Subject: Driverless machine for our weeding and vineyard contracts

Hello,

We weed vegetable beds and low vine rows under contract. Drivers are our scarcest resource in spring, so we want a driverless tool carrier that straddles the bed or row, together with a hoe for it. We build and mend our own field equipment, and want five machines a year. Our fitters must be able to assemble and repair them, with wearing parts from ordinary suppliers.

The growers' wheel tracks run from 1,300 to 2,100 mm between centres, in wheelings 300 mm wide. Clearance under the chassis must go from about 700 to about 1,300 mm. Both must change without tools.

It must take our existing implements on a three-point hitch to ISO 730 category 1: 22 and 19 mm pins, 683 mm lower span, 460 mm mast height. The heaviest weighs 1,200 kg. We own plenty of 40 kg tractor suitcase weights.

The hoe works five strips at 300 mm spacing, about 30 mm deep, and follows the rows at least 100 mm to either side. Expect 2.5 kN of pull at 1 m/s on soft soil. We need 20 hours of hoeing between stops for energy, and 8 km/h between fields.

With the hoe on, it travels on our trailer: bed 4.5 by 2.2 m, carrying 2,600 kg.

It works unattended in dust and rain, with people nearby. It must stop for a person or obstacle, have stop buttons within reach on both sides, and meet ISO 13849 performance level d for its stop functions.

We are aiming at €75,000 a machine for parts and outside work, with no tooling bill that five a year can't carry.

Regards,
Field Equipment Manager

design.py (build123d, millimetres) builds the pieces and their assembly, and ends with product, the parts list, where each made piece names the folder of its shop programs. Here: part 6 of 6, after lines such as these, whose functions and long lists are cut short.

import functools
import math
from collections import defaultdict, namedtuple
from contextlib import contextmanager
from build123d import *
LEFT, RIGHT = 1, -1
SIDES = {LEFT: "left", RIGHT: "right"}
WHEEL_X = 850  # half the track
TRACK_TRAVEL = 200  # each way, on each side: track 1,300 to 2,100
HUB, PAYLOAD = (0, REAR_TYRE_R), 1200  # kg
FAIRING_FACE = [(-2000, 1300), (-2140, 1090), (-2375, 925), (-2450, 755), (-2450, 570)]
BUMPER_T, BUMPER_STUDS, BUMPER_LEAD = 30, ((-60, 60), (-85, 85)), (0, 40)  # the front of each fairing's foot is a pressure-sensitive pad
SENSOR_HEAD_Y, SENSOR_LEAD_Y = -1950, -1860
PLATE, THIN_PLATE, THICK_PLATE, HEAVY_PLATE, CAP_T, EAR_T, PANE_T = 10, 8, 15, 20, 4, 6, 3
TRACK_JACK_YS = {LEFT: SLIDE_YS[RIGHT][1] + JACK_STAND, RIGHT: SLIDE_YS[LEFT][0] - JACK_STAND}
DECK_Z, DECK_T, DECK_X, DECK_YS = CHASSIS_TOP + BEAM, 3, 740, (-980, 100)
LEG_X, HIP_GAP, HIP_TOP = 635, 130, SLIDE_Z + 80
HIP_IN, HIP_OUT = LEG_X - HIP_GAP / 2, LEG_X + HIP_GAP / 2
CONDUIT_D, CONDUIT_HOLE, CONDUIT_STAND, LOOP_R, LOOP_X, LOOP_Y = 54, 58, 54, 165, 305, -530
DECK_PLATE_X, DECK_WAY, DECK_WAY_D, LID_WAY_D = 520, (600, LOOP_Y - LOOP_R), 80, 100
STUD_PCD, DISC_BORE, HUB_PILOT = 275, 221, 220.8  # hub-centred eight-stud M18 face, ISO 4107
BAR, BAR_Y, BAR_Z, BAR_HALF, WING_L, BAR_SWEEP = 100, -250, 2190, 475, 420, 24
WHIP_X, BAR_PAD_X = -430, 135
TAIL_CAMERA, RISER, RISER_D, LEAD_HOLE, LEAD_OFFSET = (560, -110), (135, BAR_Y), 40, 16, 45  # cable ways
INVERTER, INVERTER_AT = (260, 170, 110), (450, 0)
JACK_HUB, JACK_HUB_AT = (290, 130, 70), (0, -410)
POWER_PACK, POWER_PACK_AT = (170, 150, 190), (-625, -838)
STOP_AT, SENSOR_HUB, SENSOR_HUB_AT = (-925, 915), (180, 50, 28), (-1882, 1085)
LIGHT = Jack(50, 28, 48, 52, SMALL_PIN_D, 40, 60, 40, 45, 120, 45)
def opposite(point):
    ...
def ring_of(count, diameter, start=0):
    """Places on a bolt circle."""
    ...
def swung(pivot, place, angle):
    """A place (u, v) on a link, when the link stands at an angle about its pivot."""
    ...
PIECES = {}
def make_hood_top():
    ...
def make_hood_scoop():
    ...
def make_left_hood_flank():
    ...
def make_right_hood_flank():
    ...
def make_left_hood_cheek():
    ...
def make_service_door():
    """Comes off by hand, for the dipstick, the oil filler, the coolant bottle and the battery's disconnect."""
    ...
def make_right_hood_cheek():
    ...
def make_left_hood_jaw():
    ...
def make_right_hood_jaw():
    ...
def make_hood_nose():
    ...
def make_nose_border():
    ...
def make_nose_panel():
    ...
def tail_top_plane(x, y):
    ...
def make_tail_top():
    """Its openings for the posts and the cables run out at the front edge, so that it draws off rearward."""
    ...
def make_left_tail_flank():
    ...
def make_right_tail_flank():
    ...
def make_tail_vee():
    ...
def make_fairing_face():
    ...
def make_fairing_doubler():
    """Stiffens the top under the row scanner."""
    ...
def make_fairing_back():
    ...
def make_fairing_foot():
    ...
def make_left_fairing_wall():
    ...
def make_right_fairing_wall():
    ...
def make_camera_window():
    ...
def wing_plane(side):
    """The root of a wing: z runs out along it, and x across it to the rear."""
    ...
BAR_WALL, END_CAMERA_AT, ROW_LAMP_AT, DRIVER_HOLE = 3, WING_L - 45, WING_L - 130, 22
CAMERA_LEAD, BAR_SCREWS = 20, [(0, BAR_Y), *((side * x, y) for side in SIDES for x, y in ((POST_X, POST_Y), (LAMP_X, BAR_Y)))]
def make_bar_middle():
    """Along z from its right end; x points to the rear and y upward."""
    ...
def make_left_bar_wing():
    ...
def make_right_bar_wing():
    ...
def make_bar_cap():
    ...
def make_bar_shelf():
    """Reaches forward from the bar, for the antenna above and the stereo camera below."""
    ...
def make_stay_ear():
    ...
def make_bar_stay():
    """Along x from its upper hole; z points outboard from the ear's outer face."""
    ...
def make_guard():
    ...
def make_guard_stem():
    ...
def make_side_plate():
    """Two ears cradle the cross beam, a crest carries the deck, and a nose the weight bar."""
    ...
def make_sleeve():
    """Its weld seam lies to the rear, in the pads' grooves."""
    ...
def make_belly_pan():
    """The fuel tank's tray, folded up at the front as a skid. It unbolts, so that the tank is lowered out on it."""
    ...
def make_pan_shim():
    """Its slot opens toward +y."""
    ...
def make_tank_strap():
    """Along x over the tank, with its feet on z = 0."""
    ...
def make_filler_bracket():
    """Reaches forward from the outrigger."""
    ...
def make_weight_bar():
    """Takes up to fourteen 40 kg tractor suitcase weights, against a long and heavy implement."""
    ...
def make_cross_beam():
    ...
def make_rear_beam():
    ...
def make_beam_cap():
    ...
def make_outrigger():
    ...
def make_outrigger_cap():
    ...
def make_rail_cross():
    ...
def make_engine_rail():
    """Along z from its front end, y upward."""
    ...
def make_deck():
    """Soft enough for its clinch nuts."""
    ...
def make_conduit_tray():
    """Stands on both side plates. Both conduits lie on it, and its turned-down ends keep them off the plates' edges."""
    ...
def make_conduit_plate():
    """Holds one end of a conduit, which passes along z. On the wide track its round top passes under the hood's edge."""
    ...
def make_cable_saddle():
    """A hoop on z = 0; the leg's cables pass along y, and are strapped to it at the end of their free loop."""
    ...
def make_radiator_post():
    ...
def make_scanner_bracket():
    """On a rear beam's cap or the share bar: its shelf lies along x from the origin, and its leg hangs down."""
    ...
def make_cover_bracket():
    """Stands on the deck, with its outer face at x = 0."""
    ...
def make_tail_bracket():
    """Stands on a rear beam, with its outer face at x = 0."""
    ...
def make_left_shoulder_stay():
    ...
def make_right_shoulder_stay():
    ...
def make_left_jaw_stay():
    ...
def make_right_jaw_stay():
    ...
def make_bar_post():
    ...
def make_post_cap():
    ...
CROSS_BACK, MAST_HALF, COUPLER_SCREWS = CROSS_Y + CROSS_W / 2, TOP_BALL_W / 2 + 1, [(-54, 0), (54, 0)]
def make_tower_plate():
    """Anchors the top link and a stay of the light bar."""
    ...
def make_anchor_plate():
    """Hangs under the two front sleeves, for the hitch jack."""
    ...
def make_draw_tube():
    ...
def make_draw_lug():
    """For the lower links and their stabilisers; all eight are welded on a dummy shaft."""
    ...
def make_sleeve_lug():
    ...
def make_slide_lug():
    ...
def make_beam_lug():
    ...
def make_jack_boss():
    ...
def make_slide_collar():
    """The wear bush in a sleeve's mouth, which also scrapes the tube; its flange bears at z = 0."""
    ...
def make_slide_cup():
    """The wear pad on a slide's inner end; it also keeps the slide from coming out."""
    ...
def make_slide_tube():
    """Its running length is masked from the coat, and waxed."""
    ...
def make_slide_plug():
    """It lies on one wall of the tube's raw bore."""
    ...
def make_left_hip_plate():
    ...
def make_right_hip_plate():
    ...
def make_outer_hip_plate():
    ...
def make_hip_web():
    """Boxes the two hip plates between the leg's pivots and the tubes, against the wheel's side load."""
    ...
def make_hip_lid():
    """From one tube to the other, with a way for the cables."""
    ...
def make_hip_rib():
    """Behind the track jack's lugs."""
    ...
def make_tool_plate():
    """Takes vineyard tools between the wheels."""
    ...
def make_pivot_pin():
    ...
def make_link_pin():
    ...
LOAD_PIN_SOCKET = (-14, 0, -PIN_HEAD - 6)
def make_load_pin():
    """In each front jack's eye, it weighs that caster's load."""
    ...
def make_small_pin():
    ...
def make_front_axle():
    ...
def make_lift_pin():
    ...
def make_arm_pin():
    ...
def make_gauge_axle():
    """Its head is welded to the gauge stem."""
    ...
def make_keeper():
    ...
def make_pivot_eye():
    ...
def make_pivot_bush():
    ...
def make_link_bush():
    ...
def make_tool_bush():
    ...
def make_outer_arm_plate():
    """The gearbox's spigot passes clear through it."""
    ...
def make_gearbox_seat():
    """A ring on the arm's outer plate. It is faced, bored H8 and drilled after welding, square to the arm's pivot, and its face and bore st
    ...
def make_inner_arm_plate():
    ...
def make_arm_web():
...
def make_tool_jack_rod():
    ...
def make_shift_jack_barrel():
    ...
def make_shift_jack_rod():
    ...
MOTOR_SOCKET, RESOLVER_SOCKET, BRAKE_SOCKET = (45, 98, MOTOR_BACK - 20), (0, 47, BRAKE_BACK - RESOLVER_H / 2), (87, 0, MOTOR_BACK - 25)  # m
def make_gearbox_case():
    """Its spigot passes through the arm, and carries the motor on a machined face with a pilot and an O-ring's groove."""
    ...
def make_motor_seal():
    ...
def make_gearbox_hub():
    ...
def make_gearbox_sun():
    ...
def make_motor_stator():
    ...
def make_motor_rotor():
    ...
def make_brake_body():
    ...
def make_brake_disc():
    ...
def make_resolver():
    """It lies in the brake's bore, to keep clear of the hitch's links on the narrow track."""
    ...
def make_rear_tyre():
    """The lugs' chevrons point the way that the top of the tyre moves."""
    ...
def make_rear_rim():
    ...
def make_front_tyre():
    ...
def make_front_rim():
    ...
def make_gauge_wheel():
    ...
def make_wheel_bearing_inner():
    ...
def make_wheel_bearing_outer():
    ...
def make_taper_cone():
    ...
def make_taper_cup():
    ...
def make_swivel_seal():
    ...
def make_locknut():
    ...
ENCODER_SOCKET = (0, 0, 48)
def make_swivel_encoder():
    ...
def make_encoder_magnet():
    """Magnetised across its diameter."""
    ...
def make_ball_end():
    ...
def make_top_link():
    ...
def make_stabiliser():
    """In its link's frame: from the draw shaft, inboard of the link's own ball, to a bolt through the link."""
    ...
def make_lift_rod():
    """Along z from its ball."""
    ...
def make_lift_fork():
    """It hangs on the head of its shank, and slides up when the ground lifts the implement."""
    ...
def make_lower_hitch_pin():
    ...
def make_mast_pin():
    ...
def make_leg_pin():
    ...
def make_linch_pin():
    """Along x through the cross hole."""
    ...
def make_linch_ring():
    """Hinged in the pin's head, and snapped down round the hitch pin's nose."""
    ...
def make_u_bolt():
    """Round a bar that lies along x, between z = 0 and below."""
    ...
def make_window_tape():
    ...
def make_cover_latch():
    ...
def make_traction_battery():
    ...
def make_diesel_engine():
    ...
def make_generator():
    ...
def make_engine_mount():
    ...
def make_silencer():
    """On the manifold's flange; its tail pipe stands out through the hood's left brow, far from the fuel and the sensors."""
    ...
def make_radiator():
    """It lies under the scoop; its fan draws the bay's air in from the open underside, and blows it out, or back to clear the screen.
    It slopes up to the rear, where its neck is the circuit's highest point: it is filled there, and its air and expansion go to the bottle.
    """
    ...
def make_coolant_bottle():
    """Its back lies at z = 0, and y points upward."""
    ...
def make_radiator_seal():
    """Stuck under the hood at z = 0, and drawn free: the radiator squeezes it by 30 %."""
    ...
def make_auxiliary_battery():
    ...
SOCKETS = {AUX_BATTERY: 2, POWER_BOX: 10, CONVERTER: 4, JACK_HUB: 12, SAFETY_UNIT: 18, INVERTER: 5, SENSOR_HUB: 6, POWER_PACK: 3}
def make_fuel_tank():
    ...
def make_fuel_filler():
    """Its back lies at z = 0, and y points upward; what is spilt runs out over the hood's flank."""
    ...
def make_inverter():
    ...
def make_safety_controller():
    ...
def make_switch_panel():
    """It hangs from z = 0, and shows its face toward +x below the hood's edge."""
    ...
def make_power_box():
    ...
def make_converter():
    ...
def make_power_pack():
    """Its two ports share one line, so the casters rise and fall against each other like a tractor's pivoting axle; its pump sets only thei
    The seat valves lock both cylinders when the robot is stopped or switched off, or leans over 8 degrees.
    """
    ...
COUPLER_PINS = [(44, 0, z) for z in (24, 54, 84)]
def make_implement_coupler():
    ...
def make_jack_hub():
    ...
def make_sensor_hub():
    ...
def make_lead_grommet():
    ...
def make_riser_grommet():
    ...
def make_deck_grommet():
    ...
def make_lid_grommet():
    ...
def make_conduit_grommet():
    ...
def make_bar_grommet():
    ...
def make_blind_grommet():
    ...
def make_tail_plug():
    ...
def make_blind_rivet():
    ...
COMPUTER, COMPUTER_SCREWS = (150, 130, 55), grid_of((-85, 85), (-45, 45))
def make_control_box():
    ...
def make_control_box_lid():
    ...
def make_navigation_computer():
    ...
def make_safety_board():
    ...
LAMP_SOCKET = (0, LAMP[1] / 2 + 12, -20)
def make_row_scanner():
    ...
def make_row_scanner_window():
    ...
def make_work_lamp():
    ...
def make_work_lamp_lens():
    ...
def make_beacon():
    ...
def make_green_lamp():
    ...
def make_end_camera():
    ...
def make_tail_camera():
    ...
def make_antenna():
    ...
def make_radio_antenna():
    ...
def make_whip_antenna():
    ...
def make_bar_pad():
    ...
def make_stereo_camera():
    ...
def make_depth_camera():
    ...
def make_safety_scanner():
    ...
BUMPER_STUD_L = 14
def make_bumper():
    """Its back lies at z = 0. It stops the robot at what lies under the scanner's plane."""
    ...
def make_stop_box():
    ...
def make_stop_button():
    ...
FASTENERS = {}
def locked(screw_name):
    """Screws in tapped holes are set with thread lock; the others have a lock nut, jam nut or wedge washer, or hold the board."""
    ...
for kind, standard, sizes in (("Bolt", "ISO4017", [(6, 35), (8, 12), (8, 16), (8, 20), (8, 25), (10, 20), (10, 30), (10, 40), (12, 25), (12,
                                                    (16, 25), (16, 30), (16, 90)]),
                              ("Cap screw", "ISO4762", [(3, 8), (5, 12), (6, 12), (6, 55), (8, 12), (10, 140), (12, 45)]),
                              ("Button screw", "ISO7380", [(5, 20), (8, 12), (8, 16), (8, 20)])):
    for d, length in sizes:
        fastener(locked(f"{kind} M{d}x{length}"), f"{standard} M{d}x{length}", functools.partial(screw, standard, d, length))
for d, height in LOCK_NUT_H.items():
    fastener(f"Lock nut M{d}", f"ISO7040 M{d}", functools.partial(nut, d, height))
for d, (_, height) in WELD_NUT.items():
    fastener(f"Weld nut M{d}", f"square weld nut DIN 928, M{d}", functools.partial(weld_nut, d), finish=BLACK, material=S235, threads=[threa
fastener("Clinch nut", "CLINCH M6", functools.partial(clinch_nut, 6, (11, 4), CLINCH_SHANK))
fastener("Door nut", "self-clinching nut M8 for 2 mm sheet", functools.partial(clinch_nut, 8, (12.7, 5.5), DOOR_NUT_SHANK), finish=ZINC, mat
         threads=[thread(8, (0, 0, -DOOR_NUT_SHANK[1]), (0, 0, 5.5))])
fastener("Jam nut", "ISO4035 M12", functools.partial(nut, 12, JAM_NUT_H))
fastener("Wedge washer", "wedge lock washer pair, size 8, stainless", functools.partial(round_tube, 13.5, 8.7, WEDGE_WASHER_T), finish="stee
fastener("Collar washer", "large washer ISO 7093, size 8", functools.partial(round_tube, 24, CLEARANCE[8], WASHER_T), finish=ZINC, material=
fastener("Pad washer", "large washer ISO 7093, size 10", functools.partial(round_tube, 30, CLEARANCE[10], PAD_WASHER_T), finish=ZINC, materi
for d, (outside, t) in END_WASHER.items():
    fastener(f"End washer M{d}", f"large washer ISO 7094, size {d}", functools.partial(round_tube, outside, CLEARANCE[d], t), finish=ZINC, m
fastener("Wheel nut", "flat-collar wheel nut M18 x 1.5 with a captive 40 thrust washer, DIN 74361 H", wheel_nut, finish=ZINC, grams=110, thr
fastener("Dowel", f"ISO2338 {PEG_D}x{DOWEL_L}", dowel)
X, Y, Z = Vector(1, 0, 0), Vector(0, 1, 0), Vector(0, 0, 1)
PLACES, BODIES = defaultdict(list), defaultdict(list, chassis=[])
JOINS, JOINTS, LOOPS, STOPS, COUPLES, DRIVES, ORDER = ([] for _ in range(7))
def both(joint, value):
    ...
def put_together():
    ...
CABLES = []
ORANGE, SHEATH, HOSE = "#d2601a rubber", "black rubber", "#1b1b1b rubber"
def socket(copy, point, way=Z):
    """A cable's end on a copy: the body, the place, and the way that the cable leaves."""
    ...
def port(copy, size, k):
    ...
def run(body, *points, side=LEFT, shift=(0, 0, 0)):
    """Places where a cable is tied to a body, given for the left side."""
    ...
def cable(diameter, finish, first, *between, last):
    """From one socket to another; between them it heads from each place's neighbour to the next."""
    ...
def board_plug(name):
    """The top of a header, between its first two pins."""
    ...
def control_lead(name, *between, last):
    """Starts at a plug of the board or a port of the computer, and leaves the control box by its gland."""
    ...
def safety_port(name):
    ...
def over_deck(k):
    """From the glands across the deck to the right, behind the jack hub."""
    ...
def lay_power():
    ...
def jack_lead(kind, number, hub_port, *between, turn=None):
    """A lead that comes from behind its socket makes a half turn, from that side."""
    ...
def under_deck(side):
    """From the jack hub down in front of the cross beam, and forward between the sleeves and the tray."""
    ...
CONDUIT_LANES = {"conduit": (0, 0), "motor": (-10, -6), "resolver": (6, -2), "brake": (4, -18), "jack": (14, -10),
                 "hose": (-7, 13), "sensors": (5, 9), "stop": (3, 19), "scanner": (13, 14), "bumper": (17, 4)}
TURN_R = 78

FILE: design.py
def lay_leg(side):
    """The conduit keeps its 1,020 of length over the whole track: its U rolls half as far as the slide goes, and always lies on the tray.

    Beyond it the cables lie side by side in lanes, and are strapped on the lid, at the saddle and along the links. Each free loop is longer than its widest span:
    hip to rear arm 650 for 580, hip to front link 520 for 350.
    """
    word, number = SIDES[side], 1 if side == LEFT else 2
    slide, arm, head, link = (f"{word} {part}" for part in ("slide", "rear arm", "head", "upper link"))
    hub = dict(zip(("Rear", "Tool", "Track"), (5, 11, 10) if side == LEFT else (1, 6, 7)))
    inverter = [port(f"Inverter-{number}", INVERTER, k) for k in range(SOCKETS[INVERTER])][::side]
    high, low = DECK_Z - CONDUIT_STAND, HIP_TOP + CONDUIT_STAND

    def on(body, *points, shift=(0, 0, 0)):
        return run(body, *points, side=side, shift=shift)

    def aimed(body, at, way):
        return body, Vector(side * at[0], *at[1:]), Vector(side * way[0], *way[1:])

    def level_turn(body, centre, radius, angle, z):
        """A place on a clockwise turn, seen from above on the left."""
        return aimed(body, (*swung(centre, (radius, 0), angle), z), (*swung((0, 0), (0, -1), angle), 0))

    def in_conduit(name):
        u, v = CONDUIT_LANES[name]
        turn = [level_turn("chassis", (LOOP_X, LOOP_Y), LOOP_R + u, -90 - 45 * k, low + v) for k in range(5)]
        fixed = [aimed("chassis", (DECK_PLATE_X + x, LOOP_Y - LOOP_R - u, high + v), (-1, 0, 0)) for x in (10, -10)]
        return [*fixed, *turn, aimed(slide, (HIP_IN + 10, LOOP_Y + LOOP_R + u, low + v), (1, 0, 0))]

    def to_hip(name, from_behind=True):
        """Down through the deck's grommet, through the conduit, and round to the front over the hip's lid."""
        u, v = CONDUIT_LANES[name]
        y, r, centre = DECK_WAY[1] - u, TURN_R - 4 - v, (DECK_PLATE_X + 10, high + TURN_R - 4)
        down = [aimed("chassis", (x, y, z), (dx, 0, dz)) for (x, z), (dx, dz) in ((swung(centre, (r, 0), a), swung((0, 0), (0, -1), a)) for a in (0, -45))]
        turn = [level_turn(slide, (HIP_IN + 10, LOOP_Y + LOOP_R - TURN_R), TURN_R + u, a, low + v) for a in (45, 0)]
        return [*on("chassis", (centre[0] + r, DECK_WAY[1] + 95, 1500 + u))[:from_behind], *down, *in_conduit(name), *turn]

    def to_arm(name, lane):
        """Down through the lid's grommet, and round beside the jack's rod to the arm's saddle."""
        beside, (u, v) = LEG_X + math.copysign(34 + 0.55 * abs(lane), lane), CONDUIT_LANES[name]
        return [*to_hip(name), *on(slide, (LEG_X + 14 + 1.2 * u, -522 - v / 2, 1228), (LEG_X + 0.9 * lane, -556, 1145)),
                *on(slide, *((beside, y, z) for y, z in ((-598, 1064), (-675, 1032), (-738, 955)))),
                *on(arm, (LEG_X + 1.1 * lane, -695, 872), (LEG_X + lane, -617, 860))]

    def along_arm(k):
        """Over the inner plate's edge, and down to the motor."""
        return on(arm, (592, -490, 852), (562, -370, 835), (560, -260, 775)) if not k else on(arm, (630, -480, 836), (590, -390, 840), (562, -320, 812), shift=(0, 10 * k, 0))

    def to_front(name, lane, from_behind=True):
        """Over the hip's lid, and down in front of its web."""
        return [*to_hip(name, from_behind), aimed(slide, (LEG_X + lane, -580, 1241), (0, -1, 0)),
                *on(slide, *((LEG_X + lane, y, z) for y, z in ((-700, 1237), (-845, 1237), (-902, 1229), (-938, 1185))))]

    def bight(x):
        return on(slide, *((x, y, z) for y, z in ((-915, 1060), (-912, 975), (-922, 950), (-947, 940), (-972, 950), (-982, 975), (-988, 1025))))

    def into_fairing(k):
        """Down on the head's plate, clear of the inner wall's cut edge."""
        return on(head, (665, -1810, 835), (726, -1818, 801), (770, -1825, 860), shift=(0, -9 * k, 0))

    def off_link(k):
        return [*on(link, (682 + 7 * k, -1580, 1042)), *on(head, (672, -1710, 1065), (650, -1785, 950), shift=(7 * k, 0, 0)), *into_fairing(k)]

    def along_link(k):
        return [*bight(664 + 7 * k), *on(link, (680 + 4 * k, -1045, 1050), *((682 + 7 * k, y, 1042) for y in (-1160, -1480))), *off_link(k)]

    def over_boxes(k):
        return on("chassis", (190, -440, 1600), (480, -390, 1580), shift=(0, 0, 12 * k))

    def from_glands(k):
        return on("chassis", (520, -410, 1460), shift=(0, 0, 12 * k)) if side == LEFT else [*over_deck(3 + k), *on("chassis", (540, -380, 1520), shift=(0, 0, 12 * k))]

    first, *turn, (body, at, way) = in_conduit("conduit")
    cable(CONDUIT_D, SHEATH, first, turn, last=(body, at, -way))
    cable(22, SHEATH, inverter[4], on("chassis", (565, -90, 1610), (610, -300, 1580)), to_arm("motor", -34), along_arm(0), on(arm, (542, -140, 738)),
          last=socket(f"Motor stator-{number}", (-side * MOTOR_SOCKET[0], *MOTOR_SOCKET[1:]), -X * side))
    cable(8, SHEATH, inverter[3], on("chassis", (530, -70, 1640), (640, -300, 1610)), to_arm("resolver", 25), along_arm(1), on(arm, (545, -160, 730), (503, -30, 730)),
          last=socket(f"Resolver-{number}", RESOLVER_SOCKET, Y))
    control_lead(f"{word} brake", from_glands(0), to_arm("brake", 33), along_arm(2), on(arm, (555, -210, 690)),
                 last=socket(f"Brake body-{number}", (-side * BRAKE_SOCKET[0], *BRAKE_SOCKET[1:]), -X * side))
    cable(7, SHEATH, safety_port(f"{word} inverter"), on("chassis", (140, -480, 1570), (300, -300, 1590), (390, -80, 1580)), last=inverter[1])
    control_lead(f"{word} inverter", over_deck(5)[:4 * (side == RIGHT)], on("chassis", (420, -290, 1560), (448, -80, 1590)), last=inverter[2])
    jack_lead("Rear", number, hub["Rear"], over_boxes(0), to_arm("jack", 43), on(arm, (686, -565, 885)), on(f"{word} rear height barrel", (688, -555, 985), (664, -528, 1035)))
    across_deck = run("chassis", (-530, -790, 1680), (-250, -690, 1710), (400, -680, 1640), (560, -688, 1560)) if side == LEFT else run("chassis", (-650, -770, 1665), (-605, -700, 1570))
    cable(12, HOSE, port("Power pack-1", POWER_PACK, side == LEFT), across_deck, to_front("hose", -17, False), on(slide, (612, -924, 1060), (618, -930, 970)),
          last=socket(f"Front jack barrel-{number}", RAM_PORT, -Z))
    jack_lead("Track", number, hub["Track"], under_deck(side), on("chassis", (40, LOOP_Y, 1170), (15, TRACK_JACK_YS[side] + 20 * side, 1088)))
    to_beam = [(110, -280, 1520), (150, -120, 1440), (255, 90, 1410), (350, 200, 1390)]
    jack_lead("Tool", number, hub["Tool"], on("chassis", *to_beam, (362, 290, 1230)), on(f"{word} tool lift barrel", (425, 312, 1110)), turn=-Y)
    cable(5, SHEATH, safety_port(f"{word} rear"), on("chassis", (80, -480, 1560)), on("chassis", *to_beam, (360, 450, 1320), (373, 530, 1295), shift=(0, 0, 10)),
          last=socket(f"Safety scanner-{number + 2}", (30 * side, 0, 24), X * side))
    cable(6, SHEATH, safety_port(f"{word} stop"), over_boxes(1), to_front("stop", 2), on(slide, (650, -928, 1050), (668, STOP_AT[0], 940)), last=socket(f"Stop box-{number}", (0, 0, 0), -Z))
    cable(5, SHEATH, safety_port(f"{word} front"), over_boxes(2), to_front("scanner", 8), along_link(1), on(head, (800, -1960, 880), (830, -2150, 780), (850, -2300, 630)),
          last=socket(f"Safety scanner-{number}", (0, -30, 24), -Y))
    cable(5, SHEATH, safety_port(f"{word} bumper"), over_boxes(3), to_front("bumper", 14), along_link(2), on(head, (790, -1965, 870), (800, -2155, 770), (795, -2320, 610), (815, -2355, 490)),
          last=socket(f"Bumper-{number}", (*BUMPER_LEAD, -BUMPER_STUD_L), -Z))
    sensors = [port(f"Sensor hub-{number}", SENSOR_HUB, k) for k in range(SOCKETS[SENSOR_HUB])]
    control_lead(f"{word} sensors", from_glands(1), to_front("sensors", -6), along_link(0), on(head, (785, -1865, 990)), last=sensors[1])
    cable(5, SHEATH, sensors[0], on(head, (825, -1882, 1000)), last=socket(f"Swivel encoder-{number}", ENCODER_SOCKET))
    cable(5, SHEATH, socket(f"Load pin-{number}", LOAD_PIN_SOCKET, -X), on(f"{word} lower link", (676, -1562, 948), (672, -1615, 925)),
          on(head, (668, -1670, 935), (668, -1705, 975), (665, -1752, 975), (660, -1780, 920)), into_fairing(-2), on(head, (770, -1865, 1010)), last=sensors[2])
    cable(5, SHEATH, socket(f"Front jack barrel-{number}", RAM_SOCKET), on(link, (655, -1500, 1000)), off_link(-1), on(head, (765, -1875, 1030)), last=sensors[3])
    cable(5, SHEATH, sensors[4], on(head, (815, -1910, 1150)), last=socket(f"Depth camera-{number}", (0, 22, 22), Y))
    hole = Vector(side * WHEEL_X, SENSOR_LEAD_Y, FAIRING_FACE[0][1])
    cable(5, SHEATH, sensors[5], on(head, (825, -1865, 1190)), (head, hole - Z * 10, Z), (head, hole + Z * 25, Z), last=socket(f"Row scanner-{number}", LAMP_SOCKET, Y))


def lay_hitch():
    """The hoe's three leads unplug at the coupler. They hang in a loop of 880 for a span of 810 to its mast, and have 150 of slack for the side shift."""
    jack_lead("Hitch", 1, 9, under_deck(LEFT)[:4], run("chassis", (140, -460, 1234), (195, LOOP_Y, 1130)), run("hitch lift barrel", (202, -490, 995)), turn=X)
    sources = [port("Jack hub-1", JACK_HUB, 8), safety_port("hoe scanner"), safety_port("hoe stop")]
    ends = [(run("headstock", (60, 1180, 885), (140, 1340, 850)), socket("Shift jack barrel-1", jack_socket(LIGHT))),
            ([*run("headstock", (30, 1075, 800), (60, 1085, 690)), *run("hoe", (60, 1110, 490), (80, 1255, 490), (85, 1335, 465))], socket("Safety scanner-5", (30, 0, 24), X)),
            ([*run("headstock", (90, 1085, 890), (400, 1085, 900), (490, 1075, 700)), *run("hoe", (690, 1105, 850), (785, 1215, 895))], socket("Stop box-3", (0, 36, 26), Y))]
    for k, (diameter, source, at, (between, end)) in enumerate(zip((7, 5, 6), sources, COUPLER_PINS, ends)):
        x = -MAST_HALF - PLATE - at[2]
        cable(diameter, SHEATH, source, run("chassis", (-30 - 10 * k, -440, 1570))[:k], run("chassis", (x, -290, 1520), (x, -140, 1425)), last=socket("Implement coupler-1", opposite(at), -X))
        cable(diameter, SHEATH, socket("Implement coupler-1", at, X), run("top link", (x, 240, 1270), (-75 - 9 * k, 480, 1110)),
              run("headstock", (-60, 790, 1310), (-55, 925, 1225), (-20, 1000, 960), shift=(-9 * k, 0, 0)), between, last=end)


def lay_light_bar():
    top, inside = tail_top_plane(*RISER).origin, Vector(*RISER, BAR_Z)

    def riser(k, into_bar=True):
        shift = Vector(*[*ring_of(7, 20), (0, 0)][k], 0)
        return [*run("chassis", (280, -400, 1540), (180, -300, 1760), shift=(0, 0, 6 * k)), ("chassis", top + shift - Z * 15, Z),
                ("chassis", top + shift + Z * 30, Z), *([("chassis", inside + shift + Z * 8, Z)] if into_bar else [])]

    lamps = [socket(f"Work lamp-{number}", LAMP_SOCKET, Y) for number in (1, 2)]
    control_lead("work", riser(0, False), run("chassis", (190, -300, 2090), (320, -345, 2126)), last=lamps[0])
    cable(6, SHEATH, lamps[0], run("chassis", (310, -340, 2150), (200, -310, 2175), (-200, -310, 2175), (-310, -340, 2150)), last=lamps[1])
    control_lead("beacon", riser(1), run("chassis", (95, BAR_Y, BAR_Z + 50)), last=socket("Beacon-1", (LEAD_OFFSET, 0, 0), -Z))
    for k, (side, word) in enumerate(SIDES.items()):
        along = [("chassis", wing_plane(side).from_local_coords((0, 0, z)), None) for z in (0, END_CAMERA_AT - 90)]
        lead_at = wing_plane(side).from_local_coords((0, side * BAR / 2, END_CAMERA_AT - CAMERA_LEAD))
        control_lead(f"{word} camera", riser(2 + k), run("chassis", (RISER[0] + side * 70, BAR_Y - 15, BAR_Z + 50)), along, last=("chassis", lead_at, -Z))
    along = [("chassis", wing_plane(RIGHT).from_local_coords((-15, 0, z)), None) for z in (0, ROW_LAMP_AT - 100)]
    control_lead("green", riser(4), run("chassis", (RISER[0] - 70, BAR_Y - 25, BAR_Z + 60)), along, last=socket("Green lamp-1", (-LEAD_OFFSET, 0, 0), -Z))
    control_lead("stereo camera", riser(5, False), run("chassis", (90, -310, 2090)), last=socket("Stereo camera-1", (-60, 35, 85), Y))
    control_lead("antenna", riser(6, False), run("chassis", (115, -320, 2120), (95, -370, 2270)), last=socket("Antenna-1", (31, 0, 22), X))
    control_lead("modem", riser(7), run("chassis", (RISER[0] - 70, BAR_Y + 15, BAR_Z + 50), (WHIP_X + 60, BAR_Y + 10, BAR_Z + 45)), last=socket("Whip antenna-1", (0, 0, 0), -Z))
    cable(5, SHEATH, safety_port("radio"), run("chassis", (60, -480, 1680), (-90, -170, 1820)), last=socket("Radio antenna-1", (0, 0, 0), -Z))
    control_lead("tail camera", run("chassis", (450, -380, 1560), (510, -150, 1800)), last=socket("Tail camera-1", (LEAD_OFFSET, 0, 0), -Z))


def lay_cables():
    lay_power()
    for side in SIDES:
        lay_leg(side)
    lay_hitch()
    lay_light_bar()
    computer = socket("Navigation computer-1", (COMPUTER[0] / 2, 0, 35), X), socket("Navigation computer-1", (-COMPUTER[0] / 2, 0, 35), -X)
    for end, plug in zip(computer, ("bus", "supply")):
        cable(4, SHEATH, board_plug(plug), [("chassis", end[1] + end[2] * 34 + Y * 44 + Z * 30, None)], last=end)


if __name__ == "__main__":
    put_together()
    assembly = Compound(children=[
        *[at * make_side_plate() for at in PLACES["Side plate"]],  # Side plate
        *[at * make_sleeve() for at in PLACES["Sleeve"]],  # Sleeve
        *[at * make_rail_cross() for at in PLACES["Rail cross"]],  # Rail cross
        *[at * make_draw_tube() for at in PLACES["Draw tube"]],  # Draw tube
        *[at * make_weight_bar() for at in PLACES["Weight bar"]],  # Weight bar
        *[at * make_sleeve_lug() for at in PLACES["Sleeve lug"]],  # Sleeve lug
        *[at * make_draw_lug() for at in PLACES["Draw lug"]],  # Draw lug
        *[at * make_anchor_plate() for at in PLACES["Anchor plate"]],  # Anchor plate
        *[at * make_keeper() for at in PLACES["Keeper"]],  # Keeper
        *[at * make_cross_beam() for at in PLACES["Cross beam"]],  # Cross beam
        *[at * make_outrigger() for at in PLACES["Outrigger"]],  # Outrigger
        *[at * make_filler_bracket() for at in PLACES["Filler bracket"]],  # Filler bracket
        *[at * make_outrigger_cap() for at in PLACES["Outrigger cap"]],  # Outrigger cap
        *[at * make_engine_rail() for at in PLACES["Engine rail"]],  # Engine rail
        *[at * make_rear_beam() for at in PLACES["Rear beam"]],  # Rear beam
        *[at * make_beam_cap() for at in PLACES["Beam cap"]],  # Beam cap
        *[at * make_scanner_bracket() for at in PLACES["Scanner bracket"]],  # Scanner bracket
        *[at * make_tool_hanger() for at in PLACES["Tool hanger"]],  # Tool hanger
        *[at * make_hanger_brace() for at in PLACES["Hanger brace"]],  # Hanger brace
        *[at * make_beam_lug() for at in PLACES["Beam lug"]],  # Beam lug
        *[at * make_tail_bracket() for at in PLACES["Tail bracket"]],  # Tail bracket
        *[at * make_tower_plate() for at in PLACES["Tower plate"]],  # Tower plate
        *[at * make_bar_post() for at in PLACES["Bar post"]],  # Bar post
        *[at * make_post_cap() for at in PLACES["Post cap"]],  # Post cap
        *[at * make_deck() for at in PLACES["Deck"]],  # Deck
        *[at * FASTENERS["Clinch nut"]() for at in PLACES["Clinch nut"]],  # Clinch nut
        *[at * make_cable_saddle() for at in PLACES["Cable saddle"]],  # Cable saddle
        *[at * make_cover_bracket() for at in PLACES["Cover bracket"]],  # Cover bracket
        *[at * make_radiator_post() for at in PLACES["Radiator post"]],  # Radiator post
        *[at * make_left_shoulder_stay() for at in PLACES["Left shoulder stay"]],  # Left shoulder stay
        *[at * make_left_jaw_stay() for at in PLACES["Left jaw stay"]],  # Left jaw stay
        *[at * make_right_shoulder_stay() for at in PLACES["Right shoulder stay"]],  # Right shoulder stay
        *[at * make_right_jaw_stay() for at in PLACES["Right jaw stay"]],  # Right jaw stay
        *[at * make_hitch_jack_barrel() for at in PLACES["Hitch jack barrel"]],  # Hitch jack barrel
        *[at * make_hitch_jack_rod() for at in PLACES["Hitch jack rod"]],  # Hitch jack rod
        *[at * make_arm_pin() for at in PLACES["Arm pin"]],  # Arm pin
        *[at * FASTENERS["End washer M16"]() for at in PLACES["End washer M16"]],  # End washer M16
        *[at * FASTENERS["Bolt M16x30, thread lock"]() for at in PLACES["Bolt M16x30, thread lock"]],  # Bolt M16x30, thread lock
        *[at * make_rockshaft() for at in PLACES["Rockshaft"]],  # Rockshaft
        *[at * make_hitch_crank() for at in PLACES["Hitch crank"]],  # Hitch crank
        *[at * make_lift_arm() for at in PLACES["Lift arm"]],  # Lift arm
        *[at * make_pivot_eye() for at in PLACES["Pivot eye"]],  # Pivot eye
        *[at * make_pivot_bush() for at in PLACES["Pivot bush"]],  # Pivot bush
        *[at * make_hitch_shaft() for at in PLACES["Hitch shaft"]],  # Hitch shaft
        *[at * make_lift_rod() for at in PLACES["Lift rod"]],  # Lift rod
        *[at * make_lift_fork() for at in PLACES["Lift fork"]],  # Lift fork
        *[at * make_lift_pin() for at in PLACES["Lift pin"]],  # Lift pin
        *[at * FASTENERS["End washer M8"]() for at in PLACES["End washer M8"]],  # End washer M8
        *[at * FASTENERS["Bolt M8x16, thread lock"]() for at in PLACES["Bolt M8x16, thread lock"]],  # Bolt M8x16, thread lock
        *[at * make_lower_link() for at in PLACES["Lower link"]],  # Lower link
        *[at * make_ball_end() for at in PLACES["Ball end"]],  # Ball end
        *[at * make_stabiliser() for at in PLACES["Stabiliser"]],  # Stabiliser
        *[at * FASTENERS["Bolt M16x90"]() for at in PLACES["Bolt M16x90"]],  # Bolt M16x90
        *[at * FASTENERS["Lock nut M16"]() for at in PLACES["Lock nut M16"]],  # Lock nut M16
        *[at * make_draw_shaft() for at in PLACES["Draw shaft"]],  # Draw shaft
        *[at * make_top_link() for at in PLACES["Top link"]],  # Top link
        *[at * make_mast_pin() for at in PLACES["Mast pin"]],  # Mast pin
        *[at * make_linch_pin() for at in PLACES["Linch pin"]],  # Linch pin
        *[at * make_linch_ring() for at in PLACES["Linch ring"]],  # Linch ring
        *[at * make_belly_pan() for at in PLACES["Belly pan"]],  # Belly pan
        *[at * FASTENERS["Weld nut M10"]() for at in PLACES["Weld nut M10"]],  # Weld nut M10
        *[at * make_fuel_tank() for at in PLACES["Fuel tank"]],  # Fuel tank
        *[at * make_tank_strap() for at in PLACES["Tank strap"]],  # Tank strap
        *[at * FASTENERS["Bolt M8x25"]() for at in PLACES["Bolt M8x25"]],  # Bolt M8x25
        *[at * FASTENERS["Lock nut M8"]() for at in PLACES["Lock nut M8"]],  # Lock nut M8
        *[at * FASTENERS["Bolt M10x20, thread lock"]() for at in PLACES["Bolt M10x20, thread lock"]],  # Bolt M10x20, thread lock
        *[at * make_fuel_filler() for at in PLACES["Fuel filler"]],  # Fuel filler
        *[at * FASTENERS["Cap screw M6x12, thread lock"]() for at in PLACES["Cap screw M6x12, thread lock"]],  # Cap screw M6x12, thread lock
        *[at * make_left_hip_plate() for at in PLACES["Left hip plate"]],  # Left hip plate
        *[at * make_jack_boss() for at in PLACES["Jack boss"]],  # Jack boss
        *[at * make_slide_tube() for at in PLACES["Slide tube"]],  # Slide tube
        *[at * make_slide_plug() for at in PLACES["Slide plug"]],  # Slide plug
        *[at * make_hip_web() for at in PLACES["Hip web"]],  # Hip web
        *[at * make_hip_rib() for at in PLACES["Hip rib"]],  # Hip rib
        *[at * make_outer_hip_plate() for at in PLACES["Outer hip plate"]],  # Outer hip plate
        *[at * make_hip_lid() for at in PLACES["Hip lid"]],  # Hip lid
        *[at * make_slide_collar() for at in PLACES["Slide collar"]],  # Slide collar
        *[at * make_slide_cup() for at in PLACES["Slide cup"]],  # Slide cup
        *[at * FASTENERS["End washer M12"]() for at in PLACES["End washer M12"]],  # End washer M12
        *[at * FASTENERS["Bolt M12x30, thread lock"]() for at in PLACES["Bolt M12x30, thread lock"]],  # Bolt M12x30, thread lock
        *[at * make_track_jack_barrel() for at in PLACES["Track jack barrel"]],  # Track jack barrel
        *[at * make_track_jack_rod() for at in PLACES["Track jack rod"]],  # Track jack rod
        *[at * make_small_pin() for at in PLACES["Small pin"]],  # Small pin
        *[at * FASTENERS["Collar washer"]() for at in PLACES["Collar washer"]],  # Collar washer
        *[at * FASTENERS["Bolt M8x20, thread lock"]() for at in PLACES["Bolt M8x20, thread lock"]],  # Bolt M8x20, thread lock
        *[at * make_outer_arm_plate() for at in PLACES["Outer arm plate"]],  # Outer arm plate
        *[at * make_gearbox_seat() for at in PLACES["Gearbox seat"]],  # Gearbox seat
        *[at * make_arm_web() for at in PLACES["Arm web"]],  # Arm web
        *[at * make_inner_arm_plate() for at in PLACES["Inner arm plate"]],  # Inner arm plate
        *[at * make_arm_lug() for at in PLACES["Arm lug"]],  # Arm lug
        *[at * make_gearbox_case() for at in PLACES["Gearbox case"]],  # Gearbox case
        *[at * make_gearbox_hub() for at in PLACES["Gearbox hub"]],  # Gearbox hub
        *[at * make_gearbox_sun() for at in PLACES["Gearbox sun"]],  # Gearbox sun
        *[at * FASTENERS["Cap screw M12x45, thread lock"]() for at in PLACES["Cap screw M12x45, thread lock"]],  # Cap screw M12x45, thread lock
        *[at * make_motor_seal() for at in PLACES["Motor seal"]],  # Motor seal
        *[at * make_motor_stator() for at in PLACES["Motor stator"]],  # Motor stator
        *[at * make_motor_rotor() for at in PLACES["Motor rotor"]],  # Motor rotor
        *[at * FASTENERS["Cap screw M10x140, thread lock"]() for at in PLACES["Cap screw M10x140, thread lock"]],  # Cap screw M10x140, thread lock
        *[at * make_brake_body() for at in PLACES["Brake body"]],  # Brake body
        *[at * make_brake_disc() for at in PLACES["Brake disc"]],  # Brake disc
        *[at * FASTENERS["Cap screw M6x55, thread lock"]() for at in PLACES["Cap screw M6x55, thread lock"]],  # Cap screw M6x55, thread lock
        *[at * make_resolver() for at in PLACES["Resolver"]],  # Resolver
        *[at * FASTENERS["Cap screw M5x12, thread lock"]() for at in PLACES["Cap screw M5x12, thread lock"]],  # Cap screw M5x12, thread lock
        *[at * make_rear_jack_barrel() for at in PLACES["Rear jack barrel"]],  # Rear jack barrel
        *[at * make_rear_jack_rod() for at in PLACES["Rear jack rod"]],  # Rear jack rod
        *[at * make_pivot_pin() for at in PLACES["Pivot pin"]],  # Pivot pin
        *[at * make_link_box() for at in PLACES["Link box"]],  # Link box
        *[at * make_link_cheek() for at in PLACES["Link cheek"]],  # Link cheek
        *[at * make_link_lug() for at in PLACES["Link lug"]],  # Link lug
        *[at * make_head_plate() for at in PLACES["Head plate"]],  # Head plate
        *[at * make_head_web() for at in PLACES["Head web"]],  # Head web
        *[at * make_swivel_housing() for at in PLACES["Swivel housing"]],  # Swivel housing
        *[at * make_head_cheek() for at in PLACES["Head cheek"]],  # Head cheek
        *[at * make_head_tie() for at in PLACES["Head tie"]],  # Head tie
        *[at * make_sensor_frame() for at in PLACES["Sensor frame"]],  # Sensor frame
        *[at * make_fairing_bar() for at in PLACES["Fairing bar"]],  # Fairing bar
        *[at * make_sensor_shelf() for at in PLACES["Sensor shelf"]],  # Sensor shelf
        *[at * make_depth_camera() for at in PLACES["Depth camera"]],  # Depth camera
        *[at * make_safety_scanner() for at in PLACES["Safety scanner"]],  # Safety scanner
        *[at * make_taper_cup() for at in PLACES["Taper cup"]],  # Taper cup
        *[at * make_taper_cone() for at in PLACES["Taper cone"]],  # Taper cone
        *[at * make_swivel_seal() for at in PLACES["Swivel seal"]],  # Swivel seal
        *[at * make_fork_crown() for at in PLACES["Fork crown"]],  # Fork crown
        *[at * make_kingpin() for at in PLACES["Kingpin"]],  # Kingpin
        *[at * make_fork_cheek() for at in PLACES["Fork cheek"]],  # Fork cheek
        *[at * make_front_rim() for at in PLACES["Front rim"]],  # Front rim
        *[at * make_front_tyre() for at in PLACES["Front tyre"]],  # Front tyre
        *[at * make_hub_spacer() for at in PLACES["Hub spacer"]],  # Hub spacer
        *[at * make_wheel_bearing_outer() for at in PLACES["Wheel bearing outer"]],  # Wheel bearing outer
        *[at * make_wheel_bearing_inner() for at in PLACES["Wheel bearing inner"]],  # Wheel bearing inner
        *[at * make_fork_spacer() for at in PLACES["Fork spacer"]],  # Fork spacer
        *[at * make_front_axle() for at in PLACES["Front axle"]],  # Front axle
        *[at * FASTENERS["Bolt M12x25, thread lock"]() for at in PLACES["Bolt M12x25, thread lock"]],  # Bolt M12x25, thread lock
        *[at * make_locknut() for at in PLACES["Locknut"]],  # Locknut
        *[at * make_encoder_magnet() for at in PLACES["Encoder magnet"]],  # Encoder magnet
        *[at * make_swivel_encoder() for at in PLACES["Swivel encoder"]],  # Swivel encoder
        *[at * make_sensor_hub() for at in PLACES["Sensor hub"]],  # Sensor hub
        *[at * make_front_jack_barrel() for at in PLACES["Front jack barrel"]],  # Front jack barrel
        *[at * make_front_jack_rod() for at in PLACES["Front jack rod"]],  # Front jack rod
        *[at * make_load_pin() for at in PLACES["Load pin"]],  # Load pin
        *[at * make_jack_spacer() for at in PLACES["Jack spacer"]],  # Jack spacer
        *[at * make_upper_link() for at in PLACES["Upper link"]],  # Upper link
        *[at * make_link_bush() for at in PLACES["Link bush"]],  # Link bush
        *[at * make_link_spacer() for at in PLACES["Link spacer"]],  # Link spacer
        *[at * make_link_pin() for at in PLACES["Link pin"]],  # Link pin
        *[at * make_tool_box() for at in PLACES["Tool box"]],  # Tool box
        *[at * make_tool_arm() for at in PLACES["Tool arm"]],  # Tool arm
        *[at * make_tool_bush() for at in PLACES["Tool bush"]],  # Tool bush
        *[at * make_tool_link() for at in PLACES["Tool link"]],  # Tool link
        *[at * make_tool_jack_barrel() for at in PLACES["Tool jack barrel"]],  # Tool jack barrel
        *[at * make_tool_jack_rod() for at in PLACES["Tool jack rod"]],  # Tool jack rod
        *[at * make_tool_post() for at in PLACES["Tool post"]],  # Tool post
        *[at * make_tool_clamp() for at in PLACES["Tool clamp"]],  # Tool clamp
        *[at * FASTENERS["Weld nut M12"]() for at in PLACES["Weld nut M12"]],  # Weld nut M12
        *[at * FASTENERS["Jam nut"]() for at in PLACES["Jam nut"]],  # Jam nut
        *[at * FASTENERS["Bolt M12x35"]() for at in PLACES["Bolt M12x35"]],  # Bolt M12x35
        *[at * make_right_hip_plate() for at in PLACES["Right hip plate"]],  # Right hip plate
        *[at * make_engine_mount() for at in PLACES["Engine mount"]],  # Engine mount
        *[at * make_diesel_engine() for at in PLACES["Diesel engine"]],  # Diesel engine
        *[at * make_generator() for at in PLACES["Generator"]],  # Generator
        *[at * FASTENERS["Bolt M10x30, thread lock"]() for at in PLACES["Bolt M10x30, thread lock"]],  # Bolt M10x30, thread lock
        *[at * FASTENERS["Bolt M8x12, thread lock"]() for at in PLACES["Bolt M8x12, thread lock"]],  # Bolt M8x12, thread lock
        *[at * make_traction_battery() for at in PLACES["Traction battery"]],  # Traction battery
        *[at * FASTENERS["Bolt M12x80, thread lock"]() for at in PLACES["Bolt M12x80, thread lock"]],  # Bolt M12x80, thread lock
        *[at * make_power_box() for at in PLACES["Power box"]],  # Power box
        *[at * make_converter() for at in PLACES["Converter"]],  # Converter
        *[at * make_jack_hub() for at in PLACES["Jack hub"]],  # Jack hub
        *[at * make_control_box() for at in PLACES["Control box"]],  # Control box
        *[at * make_safety_controller() for at in PLACES["Safety controller"]],  # Safety controller
        *[at * make_auxiliary_battery() for at in PLACES["Auxiliary battery"]],  # Auxiliary battery
        *[at * make_inverter() for at in PLACES["Inverter"]],  # Inverter
        *[at * make_switch_panel() for at in PLACES["Switch panel"]],  # Switch panel
        *[at * make_silencer() for at in PLACES["Silencer"]],  # Silencer
        *[at * FASTENERS["Wedge washer"]() for at in PLACES["Wedge washer"]],  # Wedge washer
        *[at * make_safety_board() for at in PLACES["Safety board"]],  # Safety board
        *[at * FASTENERS["Cap screw M3x8"]() for at in PLACES["Cap screw M3x8"]],  # Cap screw M3x8
        *[at * make_navigation_computer() for at in PLACES["Navigation computer"]],  # Navigation computer
        *[at * make_control_box_lid() for at in PLACES["Control box lid"]],  # Control box lid
        *[at * make_radiator() for at in PLACES["Radiator"]],  # Radiator
        *[at * make_tool_plate() for at in PLACES["Tool plate"]],  # Tool plate
        *[at * make_stop_box() for at in PLACES["Stop box"]],  # Stop box
        *[at * make_stop_button() for at in PLACES["Stop button"]],  # Stop button
        *[at * make_rear_rim() for at in PLACES["Rear rim"]],  # Rear rim
        *[at * make_rear_tyre() for at in PLACES["Rear tyre"]],  # Rear tyre
        *[at * make_wheel_disc() for at in PLACES["Wheel disc"]],  # Wheel disc
        *[at * FASTENERS["Wheel nut"]() for at in PLACES["Wheel nut"]],  # Wheel nut
        *[at * make_fairing_face() for at in PLACES["Fairing face"]],  # Fairing face
        *[at * make_fairing_doubler() for at in PLACES["Fairing doubler"]],  # Fairing doubler
        *[at * make_fairing_back() for at in PLACES["Fairing back"]],  # Fairing back

        *[at * make_left_fairing_wall() for at in PLACES["Left fairing wall"]],  # Left fairing wall
        *[at * make_right_fairing_wall() for at in PLACES["Right fairing wall"]],  # Right fairing wall
        *[at * make_fairing_foot() for at in PLACES["Fairing foot"]],  # Fairing foot
        *[at * make_window_tape() for at in PLACES["Window tape"]],  # Window tape
        *[at * make_camera_window() for at in PLACES["Camera window"]],  # Camera window
        *[at * make_lead_grommet() for at in PLACES["Lead grommet"]],  # Lead grommet
        *[at * make_guard_stem() for at in PLACES["Guard stem"]],  # Guard stem
        *[at * FASTENERS["Dowel"]() for at in PLACES["Dowel"]],  # Dowel
        *[at * make_guard() for at in PLACES["Guard"]],  # Guard
        *[at * FASTENERS["Cap screw M8x12, thread lock"]() for at in PLACES["Cap screw M8x12, thread lock"]],  # Cap screw M8x12, thread lock
        *[at * make_row_scanner() for at in PLACES["Row scanner"]],  # Row scanner
        *[at * make_row_scanner_window() for at in PLACES["Row scanner window"]],  # Row scanner window
        *[at * FASTENERS["Button screw M8x12, thread lock"]() for at in PLACES["Button screw M8x12, thread lock"]],  # Button screw M8x12, thread lock
        *[at * make_bar_middle() for at in PLACES["Bar middle"]],  # Bar middle
        *[at * make_left_bar_wing() for at in PLACES["Left bar wing"]],  # Left bar wing
        *[at * make_bar_cap() for at in PLACES["Bar cap"]],  # Bar cap
        *[at * make_stay_ear() for at in PLACES["Stay ear"]],  # Stay ear
        *[at * make_blind_rivet() for at in PLACES["Blind rivet"]],  # Blind rivet
        *[at * make_right_bar_wing() for at in PLACES["Right bar wing"]],  # Right bar wing
        *[at * make_bar_shelf() for at in PLACES["Bar shelf"]],  # Bar shelf
        *[at * make_antenna() for at in PLACES["Antenna"]],  # Antenna
        *[at * FASTENERS["Bolt M16x25, thread lock"]() for at in PLACES["Bolt M16x25, thread lock"]],  # Bolt M16x25, thread lock
        *[at * make_stereo_camera() for at in PLACES["Stereo camera"]],  # Stereo camera
        *[at * make_bar_grommet() for at in PLACES["Bar grommet"]],  # Bar grommet
        *[at * make_beacon() for at in PLACES["Beacon"]],  # Beacon
        *[at * make_green_lamp() for at in PLACES["Green lamp"]],  # Green lamp
        *[at * make_end_camera() for at in PLACES["End camera"]],  # End camera
        *[at * make_work_lamp() for at in PLACES["Work lamp"]],  # Work lamp
        *[at * make_work_lamp_lens() for at in PLACES["Work lamp lens"]],  # Work lamp lens
        *[at * make_blind_grommet() for at in PLACES["Blind grommet"]],  # Blind grommet
        *[at * make_tail_top() for at in PLACES["Tail top"]],  # Tail top
        *[at * make_tail_vee() for at in PLACES["Tail vee"]],  # Tail vee
        *[at * make_left_tail_flank() for at in PLACES["Left tail flank"]],  # Left tail flank
        *[at * make_right_tail_flank() for at in PLACES["Right tail flank"]],  # Right tail flank
        *[at * make_riser_grommet() for at in PLACES["Riser grommet"]],  # Riser grommet
        *[at * make_tail_plug() for at in PLACES["Tail plug"]],  # Tail plug
        *[at * make_tail_camera() for at in PLACES["Tail camera"]],  # Tail camera
        *[at * make_hood_top() for at in PLACES["Hood top"]],  # Hood top
        *[at * make_hood_scoop() for at in PLACES["Hood scoop"]],  # Hood scoop
        *[at * make_left_hood_flank() for at in PLACES["Left hood flank"]],  # Left hood flank
        *[at * make_left_hood_jaw() for at in PLACES["Left hood jaw"]],  # Left hood jaw
        *[at * make_left_hood_cheek() for at in PLACES["Left hood cheek"]],  # Left hood cheek
        *[at * make_right_hood_flank() for at in PLACES["Right hood flank"]],  # Right hood flank
        *[at * make_right_hood_jaw() for at in PLACES["Right hood jaw"]],  # Right hood jaw
        *[at * make_right_hood_cheek() for at in PLACES["Right hood cheek"]],  # Right hood cheek
        *[at * make_hood_nose() for at in PLACES["Hood nose"]],  # Hood nose
        *[at * make_radiator_seal() for at in PLACES["Radiator seal"]],  # Radiator seal
        *[at * make_nose_border() for at in PLACES["Nose border"]],  # Nose border
        *[at * make_nose_panel() for at in PLACES["Nose panel"]],  # Nose panel
        *[at * FASTENERS["Button screw M5x20"]() for at in PLACES["Button screw M5x20"]],  # Button screw M5x20
        *[at * FASTENERS["Lock nut M5"]() for at in PLACES["Lock nut M5"]],  # Lock nut M5
        *[at * make_cover_latch() for at in PLACES["Cover latch"]],  # Cover latch
        *[at * make_bar_stay() for at in PLACES["Bar stay"]],  # Bar stay
        *[at * make_hoe_cross() for at in PLACES["Hoe cross"]],  # Hoe cross
        *[at * make_hoe_clevis() for at in PLACES["Hoe clevis"]],  # Hoe clevis
        *[at * make_hoe_brace() for at in PLACES["Hoe brace"]],  # Hoe brace
        *[at * make_hoe_mast() for at in PLACES["Hoe mast"]],  # Hoe mast
        *[at * make_mast_block() for at in PLACES["Mast block"]],  # Mast block
        *[at * make_hoe_spar() for at in PLACES["Hoe spar"]],  # Hoe spar
        *[at * make_hoe_sleeve() for at in PLACES["Hoe sleeve"]],  # Hoe sleeve
        *[at * make_leg_socket() for at in PLACES["Leg socket"]],  # Leg socket
        *[at * make_parking_leg() for at in PLACES["Parking leg"]],  # Parking leg
        *[at * make_leg_foot() for at in PLACES["Leg foot"]],  # Leg foot
        *[at * make_leg_pin() for at in PLACES["Leg pin"]],  # Leg pin
        *[at * make_rail_pad() for at in PLACES["Rail pad"]],  # Rail pad
        *[at * FASTENERS["Pad washer"]() for at in PLACES["Pad washer"]],  # Pad washer
        *[at * FASTENERS["Bolt M10x40, thread lock"]() for at in PLACES["Bolt M10x40, thread lock"]],  # Bolt M10x40, thread lock
        *[at * make_hoe_beam() for at in PLACES["Hoe beam"]],  # Hoe beam
        *[at * make_slide_lug() for at in PLACES["Slide lug"]],  # Slide lug
        *[at * make_beam_sleeve() for at in PLACES["Beam sleeve"]],  # Beam sleeve
        *[at * make_share_bar() for at in PLACES["Share bar"]],  # Share bar
        *[at * make_hoe_drop() for at in PLACES["Hoe drop"]],  # Hoe drop
        *[at * make_hoe_rail() for at in PLACES["Hoe rail"]],  # Hoe rail
        *[at * make_drop_sleeve() for at in PLACES["Drop sleeve"]],  # Drop sleeve
        *[at * make_bar_clamp() for at in PLACES["Bar clamp"]],  # Bar clamp
        *[at * make_u_bolt() for at in PLACES["U bolt"]],  # U bolt
        *[at * FASTENERS["Lock nut M12"]() for at in PLACES["Lock nut M12"]],  # Lock nut M12
        *[at * make_tine() for at in PLACES["Tine"]],  # Tine
        *[at * FASTENERS["Bolt M12x40"]() for at in PLACES["Bolt M12x40"]],  # Bolt M12x40
        *[at * FASTENERS["Bolt M6x35"]() for at in PLACES["Bolt M6x35"]],  # Bolt M6x35
        *[at * FASTENERS["Lock nut M6"]() for at in PLACES["Lock nut M6"]],  # Lock nut M6
        *[at * make_share() for at in PLACES["Share"]],  # Share
        *[at * FASTENERS["Button screw M8x20, thread lock"]() for at in PLACES["Button screw M8x20, thread lock"]],  # Button screw M8x20, thread lock
        *[at * make_gauge_stem() for at in PLACES["Gauge stem"]],  # Gauge stem
        *[at * make_gauge_axle() for at in PLACES["Gauge axle"]],  # Gauge axle
        *[at * make_gauge_wheel() for at in PLACES["Gauge wheel"]],  # Gauge wheel
        *[at * make_hoe_stand() for at in PLACES["Hoe stand"]],  # Hoe stand
        *[at * FASTENERS["Bolt M12x180"]() for at in PLACES["Bolt M12x180"]],  # Bolt M12x180
        *[at * make_shift_jack_barrel() for at in PLACES["Shift jack barrel"]],  # Shift jack barrel
        *[at * make_shift_jack_rod() for at in PLACES["Shift jack rod"]],  # Shift jack rod
        *[at * make_lower_hitch_pin() for at in PLACES["Lower hitch pin"]],  # Lower hitch pin
        *[at * make_conduit_tray() for at in PLACES["Conduit tray"]],  # Conduit tray
        *[at * make_conduit_plate() for at in PLACES["Conduit plate"]],  # Conduit plate
        *[at * make_conduit_grommet() for at in PLACES["Conduit grommet"]],  # Conduit grommet
        *[at * make_deck_grommet() for at in PLACES["Deck grommet"]],  # Deck grommet
        *[at * make_lid_grommet() for at in PLACES["Lid grommet"]],  # Lid grommet
        *[at * make_pan_shim() for at in PLACES["Pan shim"]],  # Pan shim
        *[at * make_power_pack() for at in PLACES["Power pack"]],  # Power pack
        *[at * make_coolant_bottle() for at in PLACES["Coolant bottle"]],  # Coolant bottle
        *[at * make_implement_coupler() for at in PLACES["Implement coupler"]],  # Implement coupler
        *[at * make_bumper() for at in PLACES["Bumper"]],  # Bumper
        *[at * make_service_door() for at in PLACES["Service door"]],  # Service door
        *[at * make_radio_antenna() for at in PLACES["Radio antenna"]],  # Radio antenna
        *[at * make_whip_antenna() for at in PLACES["Whip antenna"]],  # Whip antenna
        *[at * make_bar_pad() for at in PLACES["Bar pad"]],  # Bar pad
        *[at * FASTENERS["Door nut"]() for at in PLACES["Door nut"]],  # Door nut
        *[at * FASTENERS["Button screw M8x16, thread lock"]() for at in PLACES["Button screw M8x16, thread lock"]],  # Button screw M8x16, thread lock
    ])

    product = {
        "name": "SITIA PUMAgri autonomous agricultural field robot",
        "yearly": 5,
        "pieces": {name: piece for name, piece in PIECES.items() if PLACES[name]},
        "bodies": BODIES,
        "joins": JOINS,
        "joints": JOINTS,
        "loops": LOOPS,
        "stops": STOPS,
        "couples": COUPLES,
        # The track is changed while rolling slowly. The rear jacks and the power pack set the height in step, so that the chassis stays level.
        # The front cylinders share their oil, so it stands on three points like a tractor: the casters follow 280 of twist at the drawn height,
        # and 80 at the ends of the range, and both drive wheels keep their load. A caster's 4.4 kN make 55 bar
        "drives": DRIVES,
        "rolls": {"along": [0, -1, 0], "wheels": [[f"{word} {end} wheel", f"{end.title()} tyre-{k}"] for end in ("rear", "front") for k, word in enumerate(SIDES.values(), 1)]},
        # Without an implement, 2,160 kg stand 730 ahead of the rear axle. As on a tractor, front weights keep 20 % of that mass on the casters;
        # they are the user's, suitcase weights of 40 kg on the weight bar. At 800 of clearance the balls take 1,050 kg without them and the
        # whole payload with two; it then rears at 13 degrees or 8.1 kN of drive, and the rated drive is 6.4 kN.
        # With its centre 610 behind the balls, 590 kg go without weights, and the whole payload with fourteen.
        # Rising brings the rear wheels forward: at the balls, without weights, 870 kg at 1,000 and 410 kg at 1,300; the rest goes on the tool plates.
        # The load pins of the front jacks weigh the casters: under 20 % the hitch and the legs stop rising, and the wheel torque is
        # held to what the casters' load and the height allow. It reverses at 0.5 m/s at most, from which a stop lifts the nose under 70
        "tools": [{"on": "Hoe cross-1", "at": [0, *BALL], "payload_kg": PAYLOAD}],
        "digs": [f"{name}-{k + 1}" for name in ("Share", "Tine", locked("Button screw M8x20")) for k in range(len(PLACES[name]))],

        # Rails
        #   96 V: traction battery (160 Ah, 400 A fuse, a contactor in each pole), charged by the generator (125 A) or at the switch panel's socket, through the
        #     power box; behind its contactor: two inverters, 300 A peak each, 22 mm cables; jack hub, 80 A, 14 mm; ahead of it: converter, 12 A, 10 mm
        #     both poles float, watched by the insulation monitor; the cables' screens bond each case to the power box and the chassis
        #   24 V: the converter (40 A, 8 mm) feeds only the auxiliary battery (150 A fuse), whose plus goes only to the isolator, 10 mm. Behind the isolator:
        #     the starter and the engine's controller, 10 mm; the engine, on rubber, has a return lead of its own, 10 mm; minus is earthed at one stud on the left rail, 8 mm
        #     behind the key's relay and fuse, in one two-core lead of 10 mm: safety board, 10.5 A behind its 15 A fuse; computer and sensors, 4 A, from the
        #     same 16 A plug; safety controller with its five scanners and the jack hub's two contactor coils, 2.2 A, behind a 4 A fuse on the board;
        #     the panel has its minus from the auxiliary battery, 8 mm
        #     the traction battery's interlock, 6 mm, and the converter's enable, 5 mm: live only with the key on or the charger plugged in
        #     So the key switches the parked robot off, and with the isolator padlocked nothing is live beyond the two batteries and their lead to it
        #   24 V safe: from the board's two forcibly guided relays in series; contactor coil 0.5 A, brakes 1.7 A each, run solenoid 0.5 A
        # Loads and inputs
        #   wheel motors: own inverter, 22 mm screened cable; resolvers: the inverter's input, 8 mm
        #   inverters: speed command, torque limit and 24 V for their logic and fans from the computer, CAN, 6 mm each
        #   wheel brakes: the board's two brake outputs, 6 mm; they are on when the current is off, and a 30 V suppressor lets it die at once
        #   eight screw jacks, each with driver, brake and encoder, and the power pack: own fused port of the jack hub, 96 V and CAN, 10 mm (to 32 A) or 7 mm (to 5 A)
        #   front cylinders: a 12 mm hose each from the power pack, DN 6, 225 bar
        #   swivel encoder, load pin, cylinder sensor, depth camera and row scanner of each leg: its sensor hub, 5 mm, then 9 mm to the computer
        #   end, tail and stereo cameras and the RTK and modem antennas: the computer's ports, 5 and 6 mm
        #   work lamps 3 A, beacon 0.5 A, green lamp 0.2 A: the board's three lamp outputs, 5 and 6 mm
        #   radiator fan, 5 A: the engine's controller, 6 mm; engine, battery, jack hub and safety controller talk to the computer over CAN, 6 to 9 mm
        # Stop: three buttons, two bumpers and five scanners (two ahead, two behind, one on the hoe) each have a two-channel input of the safety controller,
        #   5 and 6 mm. With the hoe plugged in, the chassis' rear scanners watch only beside it, and its own scanner guards the rear at every height of the hitch;
        #   without it, the coupler's caps bridge its two inputs and give them their whole field back.
        #   Any of them, or the radio stop, takes the torque off both inverters, 7 mm, opens both contactors of the jack hub, 7 mm, and drops both relays, 9 mm:
        #   the main contactor opens, the brakes and seat valves close and the engine stops. It stays so until the reset button is pressed, 6 mm, with both
        #   relays' break contacts and the mirror contacts of all three contactors closed, 5 and 7 mm
        "cables": CABLES,
        # The chassis stands on trestles until its wheels are on. Each weldment leaves the line to be bored and coated before its
        # bushes and units go in, and the cables are laid before the covers; the steps run on without these
        "order": ORDER,
        "show": [
            {"move": {"roll": 300, **both("track", -TRACK_TRAVEL)}, "seconds": 0.8},
            {"move": {"roll": 600, **both("track", 0)}, "seconds": 0.8},
            {"move": {**both("rear height", -25), **both("front height", -25), **both("tool lift", -70)}, "seconds": 0.8},
            {"move": {**both("rear height", 0), **both("front height", 0), **both("tool lift", 0)}, "seconds": 0.8},
            {"move": {"roll": 1000, "hitch lift": -74.5, "hitch float": 0}, "seconds": 0.8},
            {"move": {"roll": 2000, "side shift": 60, **both("swivel", 6)}, "seconds": 1, "steady": True},
            {"move": {"roll": 3000, "side shift": -60, **both("swivel", 0)}, "seconds": 1, "steady": True},
            {"move": {"roll": 3400, "hitch lift": 70, "hitch float": 0, "side shift": 0}, "seconds": 0.8},
        ],
        "carries": [{"on": ["Ball end-1", "Ball end-3"], "newtons": PAYLOAD * 9.81}],
        "spec": {"grams": 2160000, "volts": 96, "watts": 20000, "mates": [["Wheel disc-1", f"PCD {STUD_PCD}"]]},
    }
